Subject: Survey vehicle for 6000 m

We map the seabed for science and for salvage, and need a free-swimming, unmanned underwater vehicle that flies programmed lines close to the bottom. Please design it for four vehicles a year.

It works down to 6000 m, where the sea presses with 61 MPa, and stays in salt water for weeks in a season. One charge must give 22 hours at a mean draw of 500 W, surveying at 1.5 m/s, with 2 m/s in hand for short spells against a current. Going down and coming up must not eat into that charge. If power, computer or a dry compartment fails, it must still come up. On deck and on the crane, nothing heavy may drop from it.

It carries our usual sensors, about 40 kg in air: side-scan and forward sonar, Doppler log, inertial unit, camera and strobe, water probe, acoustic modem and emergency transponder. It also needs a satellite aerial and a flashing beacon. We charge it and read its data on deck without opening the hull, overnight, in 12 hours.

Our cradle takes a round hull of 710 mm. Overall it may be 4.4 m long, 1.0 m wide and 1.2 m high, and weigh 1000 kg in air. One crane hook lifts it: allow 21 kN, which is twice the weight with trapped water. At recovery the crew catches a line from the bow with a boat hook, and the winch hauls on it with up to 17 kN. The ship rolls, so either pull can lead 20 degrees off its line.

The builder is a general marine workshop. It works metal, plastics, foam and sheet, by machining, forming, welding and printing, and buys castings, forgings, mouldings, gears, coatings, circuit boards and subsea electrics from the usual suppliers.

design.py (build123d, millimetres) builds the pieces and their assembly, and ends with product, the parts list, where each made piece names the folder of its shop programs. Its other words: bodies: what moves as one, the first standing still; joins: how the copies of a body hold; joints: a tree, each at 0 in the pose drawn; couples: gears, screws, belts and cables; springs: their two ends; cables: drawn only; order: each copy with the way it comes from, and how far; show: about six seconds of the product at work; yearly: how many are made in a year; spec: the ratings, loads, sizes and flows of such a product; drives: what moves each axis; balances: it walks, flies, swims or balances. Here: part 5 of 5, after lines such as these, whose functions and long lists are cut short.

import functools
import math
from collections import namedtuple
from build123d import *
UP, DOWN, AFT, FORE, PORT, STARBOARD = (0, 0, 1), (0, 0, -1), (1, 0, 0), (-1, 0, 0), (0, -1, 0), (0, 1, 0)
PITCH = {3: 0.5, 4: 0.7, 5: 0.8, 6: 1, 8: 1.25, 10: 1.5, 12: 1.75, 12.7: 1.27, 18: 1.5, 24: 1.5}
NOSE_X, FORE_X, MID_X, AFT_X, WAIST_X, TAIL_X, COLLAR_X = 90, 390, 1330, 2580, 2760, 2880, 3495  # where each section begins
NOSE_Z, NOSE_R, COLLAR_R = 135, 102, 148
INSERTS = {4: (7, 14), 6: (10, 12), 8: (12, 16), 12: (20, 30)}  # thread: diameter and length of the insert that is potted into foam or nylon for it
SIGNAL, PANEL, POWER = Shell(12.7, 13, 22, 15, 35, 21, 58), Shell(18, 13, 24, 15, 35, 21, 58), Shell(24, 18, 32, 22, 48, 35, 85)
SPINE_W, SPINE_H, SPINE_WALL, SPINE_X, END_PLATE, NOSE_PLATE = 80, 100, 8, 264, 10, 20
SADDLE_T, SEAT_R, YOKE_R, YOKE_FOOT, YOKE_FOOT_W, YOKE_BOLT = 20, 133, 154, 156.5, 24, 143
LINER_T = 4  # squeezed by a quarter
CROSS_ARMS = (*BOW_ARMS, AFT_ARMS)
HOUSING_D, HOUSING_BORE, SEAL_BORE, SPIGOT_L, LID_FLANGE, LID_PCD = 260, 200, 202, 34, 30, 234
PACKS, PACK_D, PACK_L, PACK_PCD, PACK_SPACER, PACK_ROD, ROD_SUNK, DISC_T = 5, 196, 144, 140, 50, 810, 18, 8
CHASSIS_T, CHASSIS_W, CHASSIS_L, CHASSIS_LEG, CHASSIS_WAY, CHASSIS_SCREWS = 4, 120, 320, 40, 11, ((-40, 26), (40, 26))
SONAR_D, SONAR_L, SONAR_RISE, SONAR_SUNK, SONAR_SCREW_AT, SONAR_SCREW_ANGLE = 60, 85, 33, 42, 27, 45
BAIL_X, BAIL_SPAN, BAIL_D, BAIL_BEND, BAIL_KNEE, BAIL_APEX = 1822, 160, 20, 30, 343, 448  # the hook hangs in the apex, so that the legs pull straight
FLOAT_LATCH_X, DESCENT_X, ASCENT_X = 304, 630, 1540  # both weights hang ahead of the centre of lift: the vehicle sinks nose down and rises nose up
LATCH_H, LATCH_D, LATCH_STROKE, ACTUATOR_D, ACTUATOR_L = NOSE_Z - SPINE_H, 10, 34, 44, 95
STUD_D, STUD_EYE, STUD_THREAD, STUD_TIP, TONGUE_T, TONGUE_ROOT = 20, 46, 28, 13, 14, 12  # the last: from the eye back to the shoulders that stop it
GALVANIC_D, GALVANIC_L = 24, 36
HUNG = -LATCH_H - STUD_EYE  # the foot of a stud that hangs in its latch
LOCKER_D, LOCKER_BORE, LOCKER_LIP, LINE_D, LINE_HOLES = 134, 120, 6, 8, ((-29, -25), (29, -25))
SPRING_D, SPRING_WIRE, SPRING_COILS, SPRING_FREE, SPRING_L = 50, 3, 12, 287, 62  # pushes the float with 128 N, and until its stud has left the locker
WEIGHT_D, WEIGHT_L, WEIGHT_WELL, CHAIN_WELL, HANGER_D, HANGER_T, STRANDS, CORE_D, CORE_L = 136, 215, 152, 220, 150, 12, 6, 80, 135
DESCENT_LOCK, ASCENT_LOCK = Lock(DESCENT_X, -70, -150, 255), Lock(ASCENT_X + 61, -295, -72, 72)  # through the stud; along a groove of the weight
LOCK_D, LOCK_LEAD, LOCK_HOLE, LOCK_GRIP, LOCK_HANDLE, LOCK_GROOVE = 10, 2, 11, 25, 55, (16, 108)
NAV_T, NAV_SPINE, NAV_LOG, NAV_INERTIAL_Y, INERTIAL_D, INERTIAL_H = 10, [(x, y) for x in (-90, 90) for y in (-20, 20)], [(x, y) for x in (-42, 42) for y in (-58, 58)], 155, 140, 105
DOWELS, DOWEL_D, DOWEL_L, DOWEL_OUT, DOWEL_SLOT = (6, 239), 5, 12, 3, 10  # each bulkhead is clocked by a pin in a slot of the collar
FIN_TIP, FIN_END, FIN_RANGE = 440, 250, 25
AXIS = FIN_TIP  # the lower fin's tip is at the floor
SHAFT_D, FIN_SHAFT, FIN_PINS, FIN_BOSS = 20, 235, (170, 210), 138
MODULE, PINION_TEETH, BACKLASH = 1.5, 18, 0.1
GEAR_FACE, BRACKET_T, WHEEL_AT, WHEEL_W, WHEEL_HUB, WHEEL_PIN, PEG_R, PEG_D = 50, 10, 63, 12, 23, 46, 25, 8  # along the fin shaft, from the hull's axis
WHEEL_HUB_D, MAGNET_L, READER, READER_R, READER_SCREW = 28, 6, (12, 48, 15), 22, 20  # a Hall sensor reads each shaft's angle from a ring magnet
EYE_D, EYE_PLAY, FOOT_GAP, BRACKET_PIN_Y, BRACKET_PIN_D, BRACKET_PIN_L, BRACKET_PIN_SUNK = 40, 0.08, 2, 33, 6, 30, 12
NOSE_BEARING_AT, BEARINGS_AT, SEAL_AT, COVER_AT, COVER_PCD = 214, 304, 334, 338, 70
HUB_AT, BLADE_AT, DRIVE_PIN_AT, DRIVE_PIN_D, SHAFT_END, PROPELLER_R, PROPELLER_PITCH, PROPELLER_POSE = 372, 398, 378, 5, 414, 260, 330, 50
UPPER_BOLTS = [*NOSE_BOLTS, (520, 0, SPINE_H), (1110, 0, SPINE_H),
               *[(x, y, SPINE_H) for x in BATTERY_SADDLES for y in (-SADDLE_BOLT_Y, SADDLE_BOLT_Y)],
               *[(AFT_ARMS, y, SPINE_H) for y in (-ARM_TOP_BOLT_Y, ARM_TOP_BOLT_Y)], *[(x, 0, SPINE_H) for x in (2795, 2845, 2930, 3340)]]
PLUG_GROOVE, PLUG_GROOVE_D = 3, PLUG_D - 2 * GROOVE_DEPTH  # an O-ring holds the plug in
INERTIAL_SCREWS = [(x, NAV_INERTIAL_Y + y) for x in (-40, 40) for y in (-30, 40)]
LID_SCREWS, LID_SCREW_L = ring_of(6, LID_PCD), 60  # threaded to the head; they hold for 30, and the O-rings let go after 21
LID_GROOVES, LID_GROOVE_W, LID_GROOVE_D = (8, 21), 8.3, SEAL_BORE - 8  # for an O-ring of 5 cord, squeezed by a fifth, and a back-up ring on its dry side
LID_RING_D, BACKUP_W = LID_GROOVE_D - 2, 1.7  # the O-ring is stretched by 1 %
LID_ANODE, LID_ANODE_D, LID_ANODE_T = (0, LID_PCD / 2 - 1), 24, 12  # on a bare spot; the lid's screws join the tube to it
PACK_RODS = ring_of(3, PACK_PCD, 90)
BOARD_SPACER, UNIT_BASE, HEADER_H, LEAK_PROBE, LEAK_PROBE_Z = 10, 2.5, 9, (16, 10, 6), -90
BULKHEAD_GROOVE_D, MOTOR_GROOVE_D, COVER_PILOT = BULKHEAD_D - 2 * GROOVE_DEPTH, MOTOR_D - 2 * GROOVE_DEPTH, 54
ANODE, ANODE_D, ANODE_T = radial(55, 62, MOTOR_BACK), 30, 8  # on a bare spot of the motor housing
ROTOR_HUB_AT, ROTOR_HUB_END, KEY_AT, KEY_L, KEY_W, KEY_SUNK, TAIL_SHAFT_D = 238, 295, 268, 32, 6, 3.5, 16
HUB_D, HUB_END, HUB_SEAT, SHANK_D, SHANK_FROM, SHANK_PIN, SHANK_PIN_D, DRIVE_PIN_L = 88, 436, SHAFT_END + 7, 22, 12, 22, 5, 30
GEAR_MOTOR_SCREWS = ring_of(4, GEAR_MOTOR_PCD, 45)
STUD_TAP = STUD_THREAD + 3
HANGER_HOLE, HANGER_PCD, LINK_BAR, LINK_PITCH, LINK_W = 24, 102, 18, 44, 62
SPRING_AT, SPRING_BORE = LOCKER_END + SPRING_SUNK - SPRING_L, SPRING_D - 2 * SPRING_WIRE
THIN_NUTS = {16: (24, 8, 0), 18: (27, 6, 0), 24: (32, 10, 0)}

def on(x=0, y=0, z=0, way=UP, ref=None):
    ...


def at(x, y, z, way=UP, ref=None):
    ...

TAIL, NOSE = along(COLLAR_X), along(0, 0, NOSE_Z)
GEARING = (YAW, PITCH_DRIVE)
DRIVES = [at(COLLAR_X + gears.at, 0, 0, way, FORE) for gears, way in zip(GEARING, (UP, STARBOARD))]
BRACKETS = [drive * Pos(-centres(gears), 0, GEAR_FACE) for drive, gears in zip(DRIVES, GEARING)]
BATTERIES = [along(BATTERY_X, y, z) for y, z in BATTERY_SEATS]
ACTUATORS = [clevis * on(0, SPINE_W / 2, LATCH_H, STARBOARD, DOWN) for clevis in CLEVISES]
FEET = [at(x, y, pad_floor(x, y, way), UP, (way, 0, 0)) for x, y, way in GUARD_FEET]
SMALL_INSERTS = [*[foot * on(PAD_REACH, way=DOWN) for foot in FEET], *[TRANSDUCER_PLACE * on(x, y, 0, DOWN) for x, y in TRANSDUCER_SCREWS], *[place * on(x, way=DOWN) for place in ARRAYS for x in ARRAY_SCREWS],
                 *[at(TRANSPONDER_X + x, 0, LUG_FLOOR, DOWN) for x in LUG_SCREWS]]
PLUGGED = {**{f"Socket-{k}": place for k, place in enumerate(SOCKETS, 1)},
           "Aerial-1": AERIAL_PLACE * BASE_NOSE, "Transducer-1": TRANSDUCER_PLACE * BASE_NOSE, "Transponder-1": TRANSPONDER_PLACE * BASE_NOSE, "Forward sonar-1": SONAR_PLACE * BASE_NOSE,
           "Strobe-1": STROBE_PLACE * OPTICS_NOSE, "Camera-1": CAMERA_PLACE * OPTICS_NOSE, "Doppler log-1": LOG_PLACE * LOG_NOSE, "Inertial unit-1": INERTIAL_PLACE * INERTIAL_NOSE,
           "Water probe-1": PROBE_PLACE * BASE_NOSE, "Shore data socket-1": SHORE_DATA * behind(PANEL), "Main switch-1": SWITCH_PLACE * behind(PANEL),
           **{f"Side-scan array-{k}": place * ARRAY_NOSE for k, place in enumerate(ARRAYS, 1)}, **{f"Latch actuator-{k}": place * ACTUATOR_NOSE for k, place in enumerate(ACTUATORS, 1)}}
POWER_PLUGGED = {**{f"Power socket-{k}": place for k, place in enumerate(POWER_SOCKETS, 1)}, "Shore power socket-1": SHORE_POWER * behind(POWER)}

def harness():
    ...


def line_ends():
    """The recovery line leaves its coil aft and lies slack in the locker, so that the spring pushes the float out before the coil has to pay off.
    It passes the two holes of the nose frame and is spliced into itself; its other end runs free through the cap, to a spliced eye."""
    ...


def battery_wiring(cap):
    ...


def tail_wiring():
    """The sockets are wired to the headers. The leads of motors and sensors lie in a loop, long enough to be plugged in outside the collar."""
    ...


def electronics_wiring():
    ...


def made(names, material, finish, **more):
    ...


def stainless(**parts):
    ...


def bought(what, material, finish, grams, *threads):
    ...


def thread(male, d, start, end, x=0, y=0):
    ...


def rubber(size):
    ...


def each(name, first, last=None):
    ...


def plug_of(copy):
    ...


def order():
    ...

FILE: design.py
def joins():
    pairs = lambda kind, *couples: [[a, b, kind] for a, b in couples]
    block_of = lambda x: ("Nose", "Fore", "Mid", "Aft", "Waist", "Tail")[sum(x > seam for seam in (FORE_X, MID_X, AFT_X, WAIST_X, TAIL_X))] + " upper block-1"
    hoops = [(each("Mast hoop", 1, 2), each("Crossbar", 1, 3)), (["Port hoop-1", "Starboard hoop-1"], each("Crossbar", 4, 5))]
    legs = [hoop for sides, _ in hoops for hoop in sides for end in range(2)]
    potted_in = ["Fore upper block-1"] * 4 + ["Mid upper block-1"] * 8 + ["Mid lower block-1"] * 8 + ["Mid upper block-1"] * 2
    fins = each("Yaw fin", 1, 2) + each("Pitch fin", 1, 2)
    # Welds are TIG under argon, and glue is epoxy; threads in metal that have no nylon collar or lock washer get threadlocker
    return [
        *pairs("weld", *[("Spine-1", name) for name in (*each("Battery saddle", 1, 2), *each("Electronics saddle", 1, 2), *each("Cross arm", 1, 2 * len(CROSS_ARMS)), "Nose frame-1", "Tail frame-1")],
               *[(hoop, bar) for sides, bars in hoops for hoop in sides for bar in bars], *zip(legs, each("Guard foot", 1, len(FEET))),
               *[("Bail-1", name) for name in ("Bail spreader-1", *each("Bail pad", 1, 2))], ("Nose frame-1", "Line locker-1")),
        *pairs("glue", *zip(each("Small insert", 1, len(SMALL_INSERTS)), potted_in), *zip(each("Threaded insert", 1, 5), ("Sonar fairing-1", "Mast-1", "Mast-1", "Nose lower block-1", "Nose lower block-1")),
               *[(name, "Mast-1") for name in each("Aerial insert", 1, 2)], ("Float insert-1", "Nose float-1"), ("Nose loop-1", "Nose float-1"), *zip(each("Leak probe", 1, 3), LID_NAMES),
               *zip(each("Ring magnet", 1, 2), WHEEL_NAMES), *[(name, "Front bulkhead-1") for name in each("Tail header", 1, 2)],
               *[(name, "Mid upper block-1") for name in ("Vent grille-1", *each("Panel insert", 1, 4))], *[(name, "Tail upper block-1") for name in each("Panel insert", 5, 6)], ("Stator-1", "Motor housing-1"), ("Rotor-1", "Rotor hub-1"),
               ("Pin clip-1", "Bow lower block-1"), ("Pin clip-2", "Mid lower block-1")),
        *pairs("press", *[(f"Plug O-ring-{k + 1}", block_of(bolt[0])) for k, bolt in enumerate(UPPER_BOLTS)], *[(name, "Fin collar-1") for name in each("Fin bush", 1, 4) + each("Lip seal", 1, 4)],
               *[(f"{pin}-{k}", wheel) for pin in ("Wheel pin", "Stop peg") for k, wheel in enumerate(WHEEL_NAMES, 1)], *[(f"Fin pin-{k + 1}", f"Fin shaft-{k // 4 + 1}") for k in range(8)],
               *[(f"Wheel pin-{k}", f"Fin shaft-{k}") for k in (1, 2)], *[(f"Fin pin-{k + 1}", fins[k // 2]) for k in range(8)],
               *[(name, "Propeller shaft-1") for name in (*each("Thrust bearing inner ring", 1, 2), "Front bearing inner ring-1", "Seal bellows-1", "Drive pin-1")], ("Seal seat-1", "Seal cover-1"), ("Cable bush-1", "Chassis-1"),
               ("Bulkhead pin-1", "Front bulkhead-1"), *[(name, "Motor bulkhead-1") for name in ("Bulkhead pin-2", *each("Bracket pin", 1, 4))], *[(pin, "Propeller hub-1") for pin in each("Blade pin", 1, 2)],
               *[(f"Lid O-ring-{k + 1}", LID_NAMES[k // 2]) for k in range(2 * len(LID_NAMES))],
               *[(f"Saddle liner-{k + 1}", ("Battery tube-1", "Battery tube-2", "Electronics tube-1")[k // 2]) for k in range(6)],
               *[(plug_of(copy), copy) for copy in (*PLUGGED, *POWER_PLUGGED)], ("Dummy plug-1", "Shore data socket-1"), ("Power dummy plug-1", "Shore power socket-1"),
               *zip(each("Tail plug", 1, 2), each("Tail header", 1, 2))),
        *pairs("linked", *[(name, "Chain hanger-1") for name in each("Chain", 1, STRANDS)], ("Recovery line-1", "Nose float-1")), ["Strap-1", "Mid upper block-1", "tie"],
        *pairs("clamp", *zip(each("Yoke", 1, 6), each("Saddle liner", 1, 6)))]


def joint(name, kind, place, travel=None, **more):
    return {"name": name, "type": kind, "on": "hull", "moves": name, "at": [round(v, 3) for v in place.position], "axis": [round(v, 4) for v in place.z_axis.direction], **({"range": travel} if travel else {}), **more}


PORT_THREAD = thread(True, 12.7, 0, -13)
SONAR_THREAD = {"male": False, "d": 5, "pitch": PITCH[5], "from": [SONAR_D / 2, 0, SONAR_SUNK - SONAR_SCREW_AT], "to": [SONAR_D / 2 - 9, 0, SONAR_SUNK - SONAR_SCREW_AT]}
MOTOR = "frameless brushless torque motor 150 x 40, bore 98, 48 V 22 A, 14 N m, 32 N m peak, 600 rpm, Hall sensors"
GEAR_MOTOR = "planetary gear motor 42 mm, 100:1, 24 V 2.2 A, 30 rpm, 10 N m, 15 N m peak, keyed shaft, for running in oil"
ACTUATOR = "flanged oil-filled linear actuator 15 to 30 V, 1 A, stroke 34, 400 N, self-locking screw, end switches, second input that only opens, 6000 m"
BEARING, SEAL = "angular contact ball bearing 7004, 20 x 42 x 12", "mechanical shaft seal 20 mm with spring and bellows, carbon on ceramic"
BEACON, TRANSDUCER = "xenon recovery beacon with its own battery and pressure switch, 6000 m", "acoustic ranging and modem transducer 7 to 15 kHz, 6000 m"
STRAP = "polyester lashing strap 25 mm with cam buckle"
PAIRS, LATCHES, YELLOW = ("yaw", "pitch"), ("float latch", "descent latch", "ascent latch"), "#e4e62e"
LID_NAMES = (*each("Battery cap", 1, 2), "Electronics cap-1", *each("Housing dome", 1, 3))
WHEEL_NAMES, BRACKET_NAMES = ("Fin wheel-1", "Pitch wheel-1"), ("Gear motor bracket-1", "Pitch bracket-1")
POWER_THREAD, PANEL_THREAD = [thread(True, shell.thread, 0, -shell.shank) for shell in (POWER, PANEL)]
SAFETY_PINS = {"descent pin": 440, "ascent pin": 290}  # and how far each is drawn
HOIST, HAUL = 21000, 17000  # twice the weight, from a moving ship: for a lift with 200 kg of water still aboard, and for a haul by the line

product = {
    "name": "Deep-water autonomous underwater vehicle",
    "yearly": 4,
    # It displaces 845 l and gains 8 kg of lift on the way down. With the descent weight it is 16 kg heavy at the surface and still 8 at 6000 m, where it then cruises 3.5 kg light and level
    # Without the ascent weight it is 24 kg light there and 16 at the surface; on the bail it hangs within 6 degrees
    "balances": True,
    "pieces": {
        **made("Nose upper block, Fore upper block, Mid upper block, Aft upper block, Waist upper block, Tail upper block", "foam", YELLOW + " paint"),  # syntactic
        **made("Nose lower block, Bow lower block, Fore lower block, Mid lower block, Aft lower block, Tail lower block", "foam", YELLOW + " paint"),  # syntactic
        **made("Nose float", "foam", "white paint"),  # syntactic
        **made("Bolt plug", "PP", YELLOW + " plastic"),
        **made("Spine, Battery saddle, Electronics saddle, Cross arm, Nose frame, Tail frame, Yoke, Navigation plate, Bolt sleeve, Clevis, Line locker, Front bulkhead", "titanium grade 2", "titanium"),
        **made("Bail, Bail spreader, Bail pad", "titanium grade 5", "titanium"),  # the rod is bent hot
        **made("Battery tube, Electronics tube, Electronics cap, Housing dome", "aluminium 7075-T6", "#3c3c38 anodised"),
        **made("Battery cap", "aluminium 7075-T6", "#3c3c38 anodised", threads=[thread(False, 8, SPIGOT_L, SPIGOT_L - ROD_SUNK - 2, x, y) for x, y in PACK_RODS]),
        **made("Propeller blade", "aluminium A356", "#23211f paint"),
        **made("Mast hoop, Port hoop, Starboard hoop, Crossbar, Guard foot, Nose loop, Descent pin, Ascent pin, Fin shaft, Propeller shaft, Rotor spacer", "stainless steel 316", "stainless steel"),
        **made("Motor bulkhead, Motor housing, Seal cover, Propeller hub, Gear motor bracket, Pitch bracket", "aluminium 6061-T6", "#1e1e20 anodised"),
        **made("Rotor hub, Pack spacer", "aluminium 6061-T6", "aluminium"),
        **made("Chassis", "aluminium 5052-H32", "aluminium"),
        **made("Fin collar, Fin bush, Thrust ring, Rack disc, Cable clamp", "acetal (POM)", "white plastic"),
        **made("Eye stud", "titanium grade 2", "titanium", threads=[thread(True, 12, -3.5, -STUD_THREAD)]),
        **made("Fin wheel, Pitch wheel", "phosphor bronze", "bronze"),
        **made("Fin pinion", "alloy steel 42CrMo4", "steel"),  # from heat-treated bar; it runs in oil
        **made("Yaw fin, Pitch fin, Mast", "PA12", "#f0500f paint"),
        **made("End cone, Sonar fairing", "PA12", YELLOW + " paint"),
        **made("Vent grille, Shore well, Switch well, Probe window", "PA12", "#23211f paint"),
        **made("Ascent weight", "mild steel S235", "zinc steel", threads=[thread(False, 12, 0, -STUD_TAP)]),
        **made("Chain core", "mild steel S235", "zinc steel", threads=[thread(False, 12, 0, HANGER_T - STUD_TAP)]),
        **made("Chain hanger", "mild steel S235", "zinc steel"),
        **made("Float spring", "stainless steel 304", "stainless steel"),
        **made("Control board", "FR4", "green"),
        **stainless(Trim_screw="ISO4762 M8x120", Short_trim_screw="ISO4762 M8x90", Nose_bolt="ISO4762 M8x70", Block_bolt="ISO4762 M8x65", Yoke_screw="ISO4762 M8x80", Tail_bolt="ISO4762 M8x25", Navigation_screw="ISO4762 M8x20", Fill_screw="ISO4762 M8x20",
                    Clevis_screw="ISO4762 M6x65", Lid_screw=f"ISO4017 M6x{LID_SCREW_L}", Optics_screw="ISO4762 M6x16", Motor_screw="ISO4762 M6x20", Hub_screw="ISO4762 M6x20", Disc_screw="ISO4762 M6x20",
                    Chassis_screw="ISO4762 M6x16", Actuator_screw="ISO4762 M5x16", Anode_screw="ISO4762 M5x16", Fan_screw="ISO4762 M4x40", Lid_anode_screw="ISO4762 M5x20", Sensor_screw="ISO4762 M3x20",
                    Array_screw="ISO7380 M6x16", Guard_screw="ISO7380 M6x16", Transducer_screw="ISO7380 M6x30", Aerial_screw="ISO7380 M4x35", Bulkhead_pin=f"ISO2338 {DOWEL_D}x{DOWEL_L}",
                    Transponder_screw="ISO7380 M6x20", Panel_screw="ISO7380 M4x16", Sonar_screw="ISO10642 M5x12", Bracket_pin=f"ISO2338 {BRACKET_PIN_D}x{BRACKET_PIN_L}",
                    Clamp_screw="ISO4762 M5x16", Cover_screw="ISO4762 M5x16", Cone_screw="ISO4762 M5x16", Isolator_screw="ISO4762 M5x12", Unit_screw="ISO4762 M3x6",
                    Front_rim_screw="ISO10642 M6x55", Aft_rim_screw="ISO10642 M6x30", Gear_motor_screw="ISO10642 M4x16", Pinion_screw="ISO4026 M5x5",
                    Drive_pin=f"ISO2338 {DRIVE_PIN_D}x{DRIVE_PIN_L}", Pack_rod=f"ROD M8x{PACK_ROD}", Bail_washer=f"ISO7089 M{BAIL_D}", Trim_washer="ISO7089 M8", Loop_washer="ISO7089 M6",
                    Bail_nut=f"ISO10511 M{BAIL_D}", Pack_nut="ISO10511 M8", Loop_nut="ISO10511 M6", Disc_nut="ISO10511 M6", Fan_nut="ISO10511 M4", Rotor_nut="ISO4035 M16x1.5"),
        **{name: bought(f"slotted spring pin ISO 8752 {size}, stainless", "stainless steel 316", "stainless steel", grams)
           for name, size, grams in (("Wheel pin", f"6 x {WHEEL_HUB_D}", 3.7), ("Fin pin", "6 x 30", 3.9), ("Stop peg", f"{PEG_D} x 24", 5.5), ("Blade pin", f"{SHANK_PIN_D} x 40", 3.7))},
        "Hub lock washer": bought("spring lock washer M6, DIN 7980, 6.1 x 9.9 x 1.6", "stainless steel 316", "stainless steel", 0.6),
        "Trim plate": bought("lead trim plate 3 kg with two bolt holes", "lead", "grey paint", 3000),
        "Anode": bought(f"zinc disc anode {ANODE_D} x {ANODE_T}", "zinc", "zinc", 39),
        "Lid anode": bought(f"zinc disc anode {LID_ANODE_D} x {LID_ANODE_T}", "zinc", "zinc", 36),
        "Galvanic link": bought("galvanic timed release M12, which parts after three days in sea water; renewed for each dive", "zinc", "zinc", 110,
                                thread(False, 12, 0, -STUD_TAP), thread(True, 12, -GALVANIC_L, -GALVANIC_L - STUD_THREAD)),
        "Cable bush": bought(f"push-in cable bush for a hole of {CHASSIS_WAY}", "nylon", "black plastic", 0.5),
        "Array washer": {"bought": "NYLON M6"},
        "Pin clip": bought(f"stand-off snap clip for a {LOCK_D} mm rod, {LOCK_GRIP} from foot to axis, lets go at 30 N", "nylon", "black plastic", 6),
        "Fan": bought("axial fan 60 x 60 x 25 with closed corners, 24 V 2 W, 38 m3/h", "pbt, glass-filled", "black plastic", 64),
        "Back-up ring": bought(f"endless back-up ring {LID_GROOVE_D} x {SEAL_BORE} x {BACKUP_W}, 90 Shore A", "rubber NBR", "black rubber", 5),
        "Lid O-ring": rubber(f"ORING {LID_RING_D:g}x5"), "Bulkhead O-ring": rubber(f"ORING {BULKHEAD_GROOVE_D:g}x3"),
        "Motor O-ring": rubber(f"ORING {MOTOR_GROOVE_D:g}x3"), "Cover O-ring": rubber(f"ORING {COVER_PILOT - 3.2:g}x2"), "Plug O-ring": rubber(f"ORING {PLUG_GROOVE_D:g}x3"),
        "Fill seal": bought("rubber sealing washer M8", "rubber NBR", "black rubber", 0.2),
        "Lip seal": bought("rotary shaft seal 20 x 35 x 7, type A, nbr", "rubber NBR", "black rubber", 10),
        "Saddle liner": bought(f"endless rubber band {HOUSING_D} x {SADDLE_T} x {LINER_T}, 50 Shore A", "rubber NBR", "black rubber", 80),
        **{name: bought(f"threaded insert M{size} x {INSERTS[size][1]}, for potting", "stainless steel 316", "stainless steel", grams, thread(False, size, 0, INSERTS[size][1]))
           for name, size, grams in (("Aerial insert", 4, 3), ("Panel insert", 4, 3), ("Small insert", 6, 5), ("Threaded insert", 8, 8), ("Float insert", 12, 48))},
        **{name: bought(f"thin connector nut M{size}x{PITCH[size]}", "titanium", "titanium", grams, thread(False, size, 0, THIN_NUTS[size][1])) for name, size, grams in (("Panel nut", 18, 10), ("Power nut", 24, 20))},

        "Rotor key": bought(f"parallel key DIN 6885 A 6 x 6 x {KEY_L}", "stainless steel 316", "stainless steel", 8),
        "Board spacer": bought("hexagon standoff M3 x 10, male and female", "brass", "nickel", 2, thread(True, 3, 0, -3.5), thread(False, 3, BOARD_SPACER, BOARD_SPACER - 7)),
        "Stator": bought(MOTOR, "laminated silicon steel", "steel", 1660), "End winding": bought(MOTOR, "copper, potted", "copper", 320),
        "Rotor": bought(MOTOR, "steel ring with neodymium magnets", "nickel", 910),
        "Thrust bearing inner ring": bought(BEARING, "bearing steel", "steel", 24), "Thrust bearing outer ring": bought(BEARING, "bearing steel", "steel", 44),
        "Front bearing inner ring": {"bought": "BEARING 6001"}, "Front bearing outer ring": {"bought": "BEARING 6001"},
        "Seal bellows": bought(SEAL, "stainless steel 316", "stainless steel", 40), "Seal seat": bought(SEAL, "ceramic in a rubber cup", "white", 18),
        "Gear motor": bought(GEAR_MOTOR, "steel", "steel", 930, *[thread(False, 4, 0, -10, x, y) for x, y in GEAR_MOTOR_SCREWS]), "Gear motor shaft": bought(GEAR_MOTOR, "steel C45", "steel", 42),
        "Latch actuator": bought(ACTUATOR, "titanium", "titanium", 560), "Latch rod": bought(ACTUATOR, "stainless steel 316", "stainless steel", 50),
        "Compensator": bought("oil compensator with spring, rolling diaphragm and O-ring, 0.45 l at 0.5 bar", "acetal", "black plastic", 850, PORT_THREAD),
        "Fill valve": bought("self-sealing oil charging valve M8", "stainless steel 316", "stainless steel", 10, thread(True, 8, 0, -18)),
        "Ring magnet": bought(f"ring magnet {WHEEL_HUB_D} x {SHAFT_D} x {MAGNET_L}, magnetised across", "neodymium", "nickel", 13),
        "Angle sensor": bought("potted absolute Hall angle sensor, 5 V, analogue output, for running in oil", "epoxy", "black plastic", 14),
        "Tail header": bought("keyed header with latch, 3 contacts of 50 A and 12 of 5 A, for running in oil", "nylon", "black plastic", 8),
        "Tail plug": bought("keyed plug with latch, 3 contacts of 50 A and 12 of 5 A, for running in oil", "nylon", "white plastic", 14),
        "Socket": bought("keyed wet-mate bulkhead connector with O-ring, 1/2-20 UNF, 5 A a contact, 6000 m", "titanium", "titanium", 40, PORT_THREAD),
        "Power socket": bought("keyed wet-mate bulkhead connector with O-ring, M24x1.5, 3 contacts of 50 A and 8 for signals, 6000 m", "titanium", "titanium", 140, POWER_THREAD),
        "Shore data socket": bought("keyed wet-mate feed-through connector, M18x1.5, 5 A a contact, 6000 m", "titanium", "titanium", 70, PANEL_THREAD),
        "Shore power socket": bought("keyed wet-mate feed-through connector, M24x1.5, 3 contacts of 50 A and 8 for signals, 6000 m", "titanium", "titanium", 200, POWER_THREAD),
        "Cable plug": bought("keyed wet-mate plug, moulded onto its cable", "neoprene on brass", "black plastic", 40),
        "Power plug": bought("keyed wet-mate power plug, 50 A, moulded onto its cable", "neoprene on brass", "black plastic", 150),
        "Dummy plug": bought("dummy plug for a wet-mate connector", "neoprene on brass", "#c9d2e6 plastic", 15),
        "Power dummy plug": bought("dummy plug for a wet-mate power connector", "neoprene on brass", "#c9d2e6 plastic", 60),
        "Relief valve": bought("pressure relief valve with O-ring, 1/2-20 UNF, opens outward at 0.7 bar, 6000 m", "titanium", "titanium", 38, PORT_THREAD),
        "Vacuum plug": bought("vacuum port plug with O-ring, 1/2-20 UNF", "titanium", "titanium", 26, PORT_THREAD),
        "Pressure sensor": bought("pressure sensor with O-ring, 700 bar, 24 V", "titanium", "titanium", 70, PORT_THREAD),
        "Leak probe": bought("leak probe with two gold pins", "epoxy", "black plastic", 2),
        "Main switch": bought("sealed three-pole rotary switch 60 V 5 A, of which one pole closes in OFF, 6000 m", "titanium", "#9a8a90 plastic", 85, PANEL_THREAD),
        "Battery pack": bought("lithium-ion pack 13S10P, 47 V 35 Ah 1.6 kWh, with protection board and thermistor", "cells in plastic trays", "blue plastic", 6900),
        "Isolator": bought("battery contactor 60 V 60 A with 40 A fuse, and a charging input on its cell side behind an ideal diode and a 15 A fuse", "plastic", "black plastic", 260),
        "Computer": bought("PC/104 computer stack with serial and network cards, 24 V 12 W", "circuit boards", "green", 520),
        "Sonar electronics": bought("side-scan sonar and acoustic modem card stack, 24 V 30 W", "circuit boards", "green", 480),
        "Servo drive": bought("brushless servo drive 60 V, 25 A, 50 A peak, with a 24 V enable input", "aluminium", "black paint", 380),
        "Converter": bought("dc converter 48 V to 24 V, 300 W, two fused outputs with blocking diodes", "aluminium", "aluminium", 240),
        "Fuse block": bought("fuse block 60 V with two separate ways, 30 A and 10 A", "plastic", "black plastic", 70),
        "Emergency battery": bought("cased lithium battery 18 V 2.5 Ah with protection board, thermistor, 24 V charger and an electronic switch that is on unless its OFF input is grounded", "plastic", "blue plastic", 340),
        "Doppler log": bought("Doppler velocity log 300 kHz, 24 V 8 W, 6000 m", "titanium", "titanium", 18000, *[thread(False, 8, 0, -16, x, y) for x, y in NAV_LOG]),
        "Inertial unit": bought("inertial navigation unit, 24 V 15 W, 6000 m", "titanium", "titanium", 5500, *[thread(False, 8, 0, 16, x, y - NAV_INERTIAL_Y) for x, y in INERTIAL_SCREWS]),
        "Camera": bought("still camera with flanged foot, 24 V 6 W, 6000 m", "titanium", "titanium", 3200),
        "Strobe": bought("camera strobe with flanged foot, 24 V 25 W, 6000 m", "titanium", "titanium", 2200),
        "Side-scan array": bought("side-scan array 120 and 410 kHz, 6000 m", "potted ceramic", "#7d8420 plastic", 2200),
        "Forward sonar": bought("pencil-beam sonar, 24 V 3 W, 6000 m", "potted ceramic", "white plastic", 420, SONAR_THREAD),
        "Water probe": bought("conductivity and temperature probe, 6000 m", "titanium", "titanium", 110),
        "Transducer": bought(TRANSDUCER, "potted ceramic", "#2e1412 plastic", 2600), "Transducer band": bought(TRANSDUCER, "stainless steel 316", "stainless steel", 45),
        "Transponder": bought("emergency transponder with its own battery and a 24 V release output, 6000 m", "potted ceramic", "white plastic", 4200),
        "Beacon": bought(BEACON, "titanium", "#6b6252 paint", 520, thread(False, 8, 0, 17)), "Beacon lens": bought(BEACON, "glass", "clear", 70),
        "Aerial": bought("potted GPS, Iridium and Wi-Fi aerial with its radios, 15 to 30 V 2 W, which reports its place by itself, 6000 m", "polyurethane", "#b8772a plastic", 90),
        "Strap": bought(STRAP, "fabric", "#b01e14 fabric", 90), "Buckle": bought(STRAP, "stainless steel 316", "stainless steel", 60),
        "Chain": bought(f"short-link chain {LINK_BAR} mm, two links and a connecting link", "mild steel", "zinc steel", 1040),
        "Recovery line": bought(f"braided high-modulus polyethylene rope {LINE_D} mm, 65 kN, 12 m, with a spliced eye", "rope", "orange plastic", 420),
    },
    "bodies": {
        "hull": [],
        **{pair: [*each(f"{pair.title()} fin", 1, 2), WHEEL_NAMES[k - 1], *[f"{name}-{k}" for name in ("Fin shaft", "Ring magnet", "Wheel pin", "Stop peg")], *each("Fin pin", 4 * k - 3, 4 * k)] for k, pair in enumerate(PAIRS, 1)},
        **{f"{pair} pinion": [f"{name}-{k}" for name in ("Fin pinion", "Gear motor shaft", "Pinion screw")] for k, pair in enumerate(PAIRS, 1)},
        "propeller": ["Propeller shaft-1", "Rotor-1", "Rotor hub-1", "Rotor key-1", "Rotor spacer-1", "Rotor nut-1", *each("Thrust bearing inner ring", 1, 2), "Front bearing inner ring-1", "Seal bellows-1",
                      "Drive pin-1", "Propeller hub-1", *each("Propeller blade", 1, 2), *each("Blade pin", 1, 2), "Hub lock washer-1", "Hub screw-1"],
        **{latch: [f"Latch rod-{k}"] for k, latch in enumerate(LATCHES, 1)},
        "float": ["Nose float-1", "Float insert-1", "Nose loop-1", *each("Loop washer", 1, 2), *each("Loop nut", 1, 2), "Eye stud-1", "Recovery line-1"],
        "descent weight": ["Chain hanger-1", "Eye stud-2", "Chain core-1", *each("Chain", 1, STRANDS)],
        "ascent weight": ["Ascent weight-1", "Galvanic link-1", "Eye stud-3"],
        **{name: [f"{name.capitalize()}-1"] for name in SAFETY_PINS},
    },
    "joins": joins(),
    "joints": [
        *[joint(pair, "hinge", drive, [-FIN_RANGE, FIN_RANGE]) for pair, drive in zip(PAIRS, DRIVES)],
        *[joint(f"{pair} pinion", "hinge", place) for pair, place in zip(PAIRS, BRACKETS)],
        joint("propeller", "hinge", TAIL * on(0, 0, BEARINGS_AT, DOWN)),
        *[joint(latch, "slide", place, [0, LATCH_STROKE]) for latch, place in zip(LATCHES, ACTUATORS)],
        *[joint(name, "slide", at(lock.x, 0, lock.z, STARBOARD), [0, travel], loose=True) for (name, travel), lock in zip(SAFETY_PINS.items(), (DESCENT_LOCK, ASCENT_LOCK))],
        joint("float", "slide", at(NOSE_X, 0, NOSE_Z, FORE), [0, 230], after={"float latch": LATCH_STROKE}, comes_out=True),
        joint("descent weight", "slide", at(DESCENT_X, 0, HUNG, DOWN), [0, 280], after={**SAFETY_PINS, "descent latch": LATCH_STROKE}, comes_out=True, holds_by=["Latch rod-2", "Eye stud-2"]),
        joint("ascent weight", "slide", at(ASCENT_X, 0, HUNG, DOWN), [0, 340], after={**SAFETY_PINS, "ascent latch": LATCH_STROKE}, comes_out=True, holds_by=["Latch rod-3", "Eye stud-3"]),
    ],
    "couples": [{"follows": f"{pair} pinion", "drive": pair, "ratio": -GEARING[k - 1].teeth / PINION_TEETH, "between": [f"Fin pinion-{k}", WHEEL_NAMES[k - 1]]} for k, pair in enumerate(PAIRS, 1)],
    "springs": [{"copy": "Float spring-1", "from": ["hull", [SPRING_AT + SPRING_L, 0, AXIS + NOSE_Z]], "to": ["float", [SPRING_AT, 0, AXIS + NOSE_Z]]}],
    "drives": [  # the yaw gearing gives 0.9 of three times the gear motor's torque; pitch is geared 4.7 to 1, and its current is limited to give the same
        *[{"joint": pair, "by": [f"Gear motor-{k}", f"Gear motor shaft-{k}"], "rated": 27, "peak": 40, "speed": 30} for k, pair in enumerate(PAIRS, 1)],
        {"joint": "propeller", "by": ["Stator-1", "Rotor-1"], "rated": 14, "peak": 32, "speed": 3600},
        *[{"joint": latch, "by": [f"Latch actuator-{k}", f"Latch rod-{k}"], "rated": 400, "peak": 400, "speed": 10} for k, latch in enumerate(LATCHES, 1)],
    ],
    # 47 V, 50 A peak: two housings of five packs, each through its 40 A fuse and contactor, to the servo drive, and through a 10 A fuse to the converter
    # The shore socket charges them at 25 A through a 30 A fuse and the third contact of each battery lead, to the cell side of the contactors: it feeds no load, and ideal diodes keep it dead at sea
    # Two poles of the main switch each work one contactor; the third grounds the emergency battery's OFF input, which the board reads too, so that in OFF nothing moves, with or without shore power
    # 24 V, 12 A: one output of the converter to computer, sonar electronics, sensors and fan, the other to the control board
    # 18 V, 3 A: the emergency battery backs the control board and the aerial through a diode; the board charges it and reads its voltage, and cannot switch it off
    # 5 V, 0.1 A: two regulators on the control board, one to its processor and the leak probes' resistors, the other through a fuse each to the two angle sensors
    # Propeller motor (22 A, 50 A peak) and its Hall sensors: servo drive, starboard tail cable; the control board takes the drive's enable away on a leak or a stalled computer
    # Fin motors (limited to 3.3 A in yaw and 2.1 A in pitch) and their angle sensors: two bridges and two inputs of the control board, port tail cable; no drive has a brake
    # Latch actuators (1 A each): three bridges of the control board, starboard cables
    # Both weights also go without the housings: on a call from the ship the transponder opens their latches by a lead of its own, and failing all, the ascent weight's galvanic link parts
    # Inertial unit, Doppler log, pressure sensor, camera, strobe, probe, forward sonar, the aerial's data, the packs' monitors and shore data: computer
    # Arrays, transducer and transponder: sonar electronics; the beacon needs no cable
    # Where a socket serves several units its cable branches beside the spine, and each branch ends in a plug of its own, which passes the way to its unit
    "cables": [*harness(), *[w for cap in BATTERIES for w in battery_wiring(cap)], *tail_wiring(), *electronics_wiring(), *line_ends()],
    "order": order(),
    "show": [
        {"move": SAFETY_PINS, "seconds": 0.5},
        {"move": {"descent latch": LATCH_STROKE, "propeller": 360}, "seconds": 0.6},
        {"move": {"descent weight": 190, "propeller": 1080, "pitch": FIN_RANGE}, "seconds": 1, "steady": True},
        {"move": {"propeller": 2160, "pitch": -FIN_RANGE, "yaw": FIN_RANGE}, "seconds": 1.3, "steady": True},
        {"move": {"propeller": 3240, "pitch": 0, "yaw": -FIN_RANGE}, "seconds": 1.3, "steady": True},
        {"move": {"propeller": 3600, "yaw": 0, "ascent latch": LATCH_STROKE, "float latch": LATCH_STROKE}, "seconds": 0.8},
        {"move": {"ascent weight": 100, "float": 150}, "seconds": 1},
    ],
    "spec": {"grams": 862000, "volts": 47, "watts": 500, "run_hours": 22, "ip": 68, "size": [3925, 2 * FIN_TIP, None],
             "loads": [{"on": "Bail-1", "newtons": HOIST, "way": list(UP), "at": [BAIL_X, 0, AXIS + BAIL_APEX - BAIL_BEND]},
                       {"on": "Nose frame-1", "newtons": HAUL, "way": list(FORE), "at": [SPINE_X, 0, AXIS + NOSE_Z + LINE_HOLES[0][1]]},
                       *[{"joint": pair, "newton_metres": 40} for pair in PAIRS], {"joint": "propeller", "newton_metres": 32}]},
}
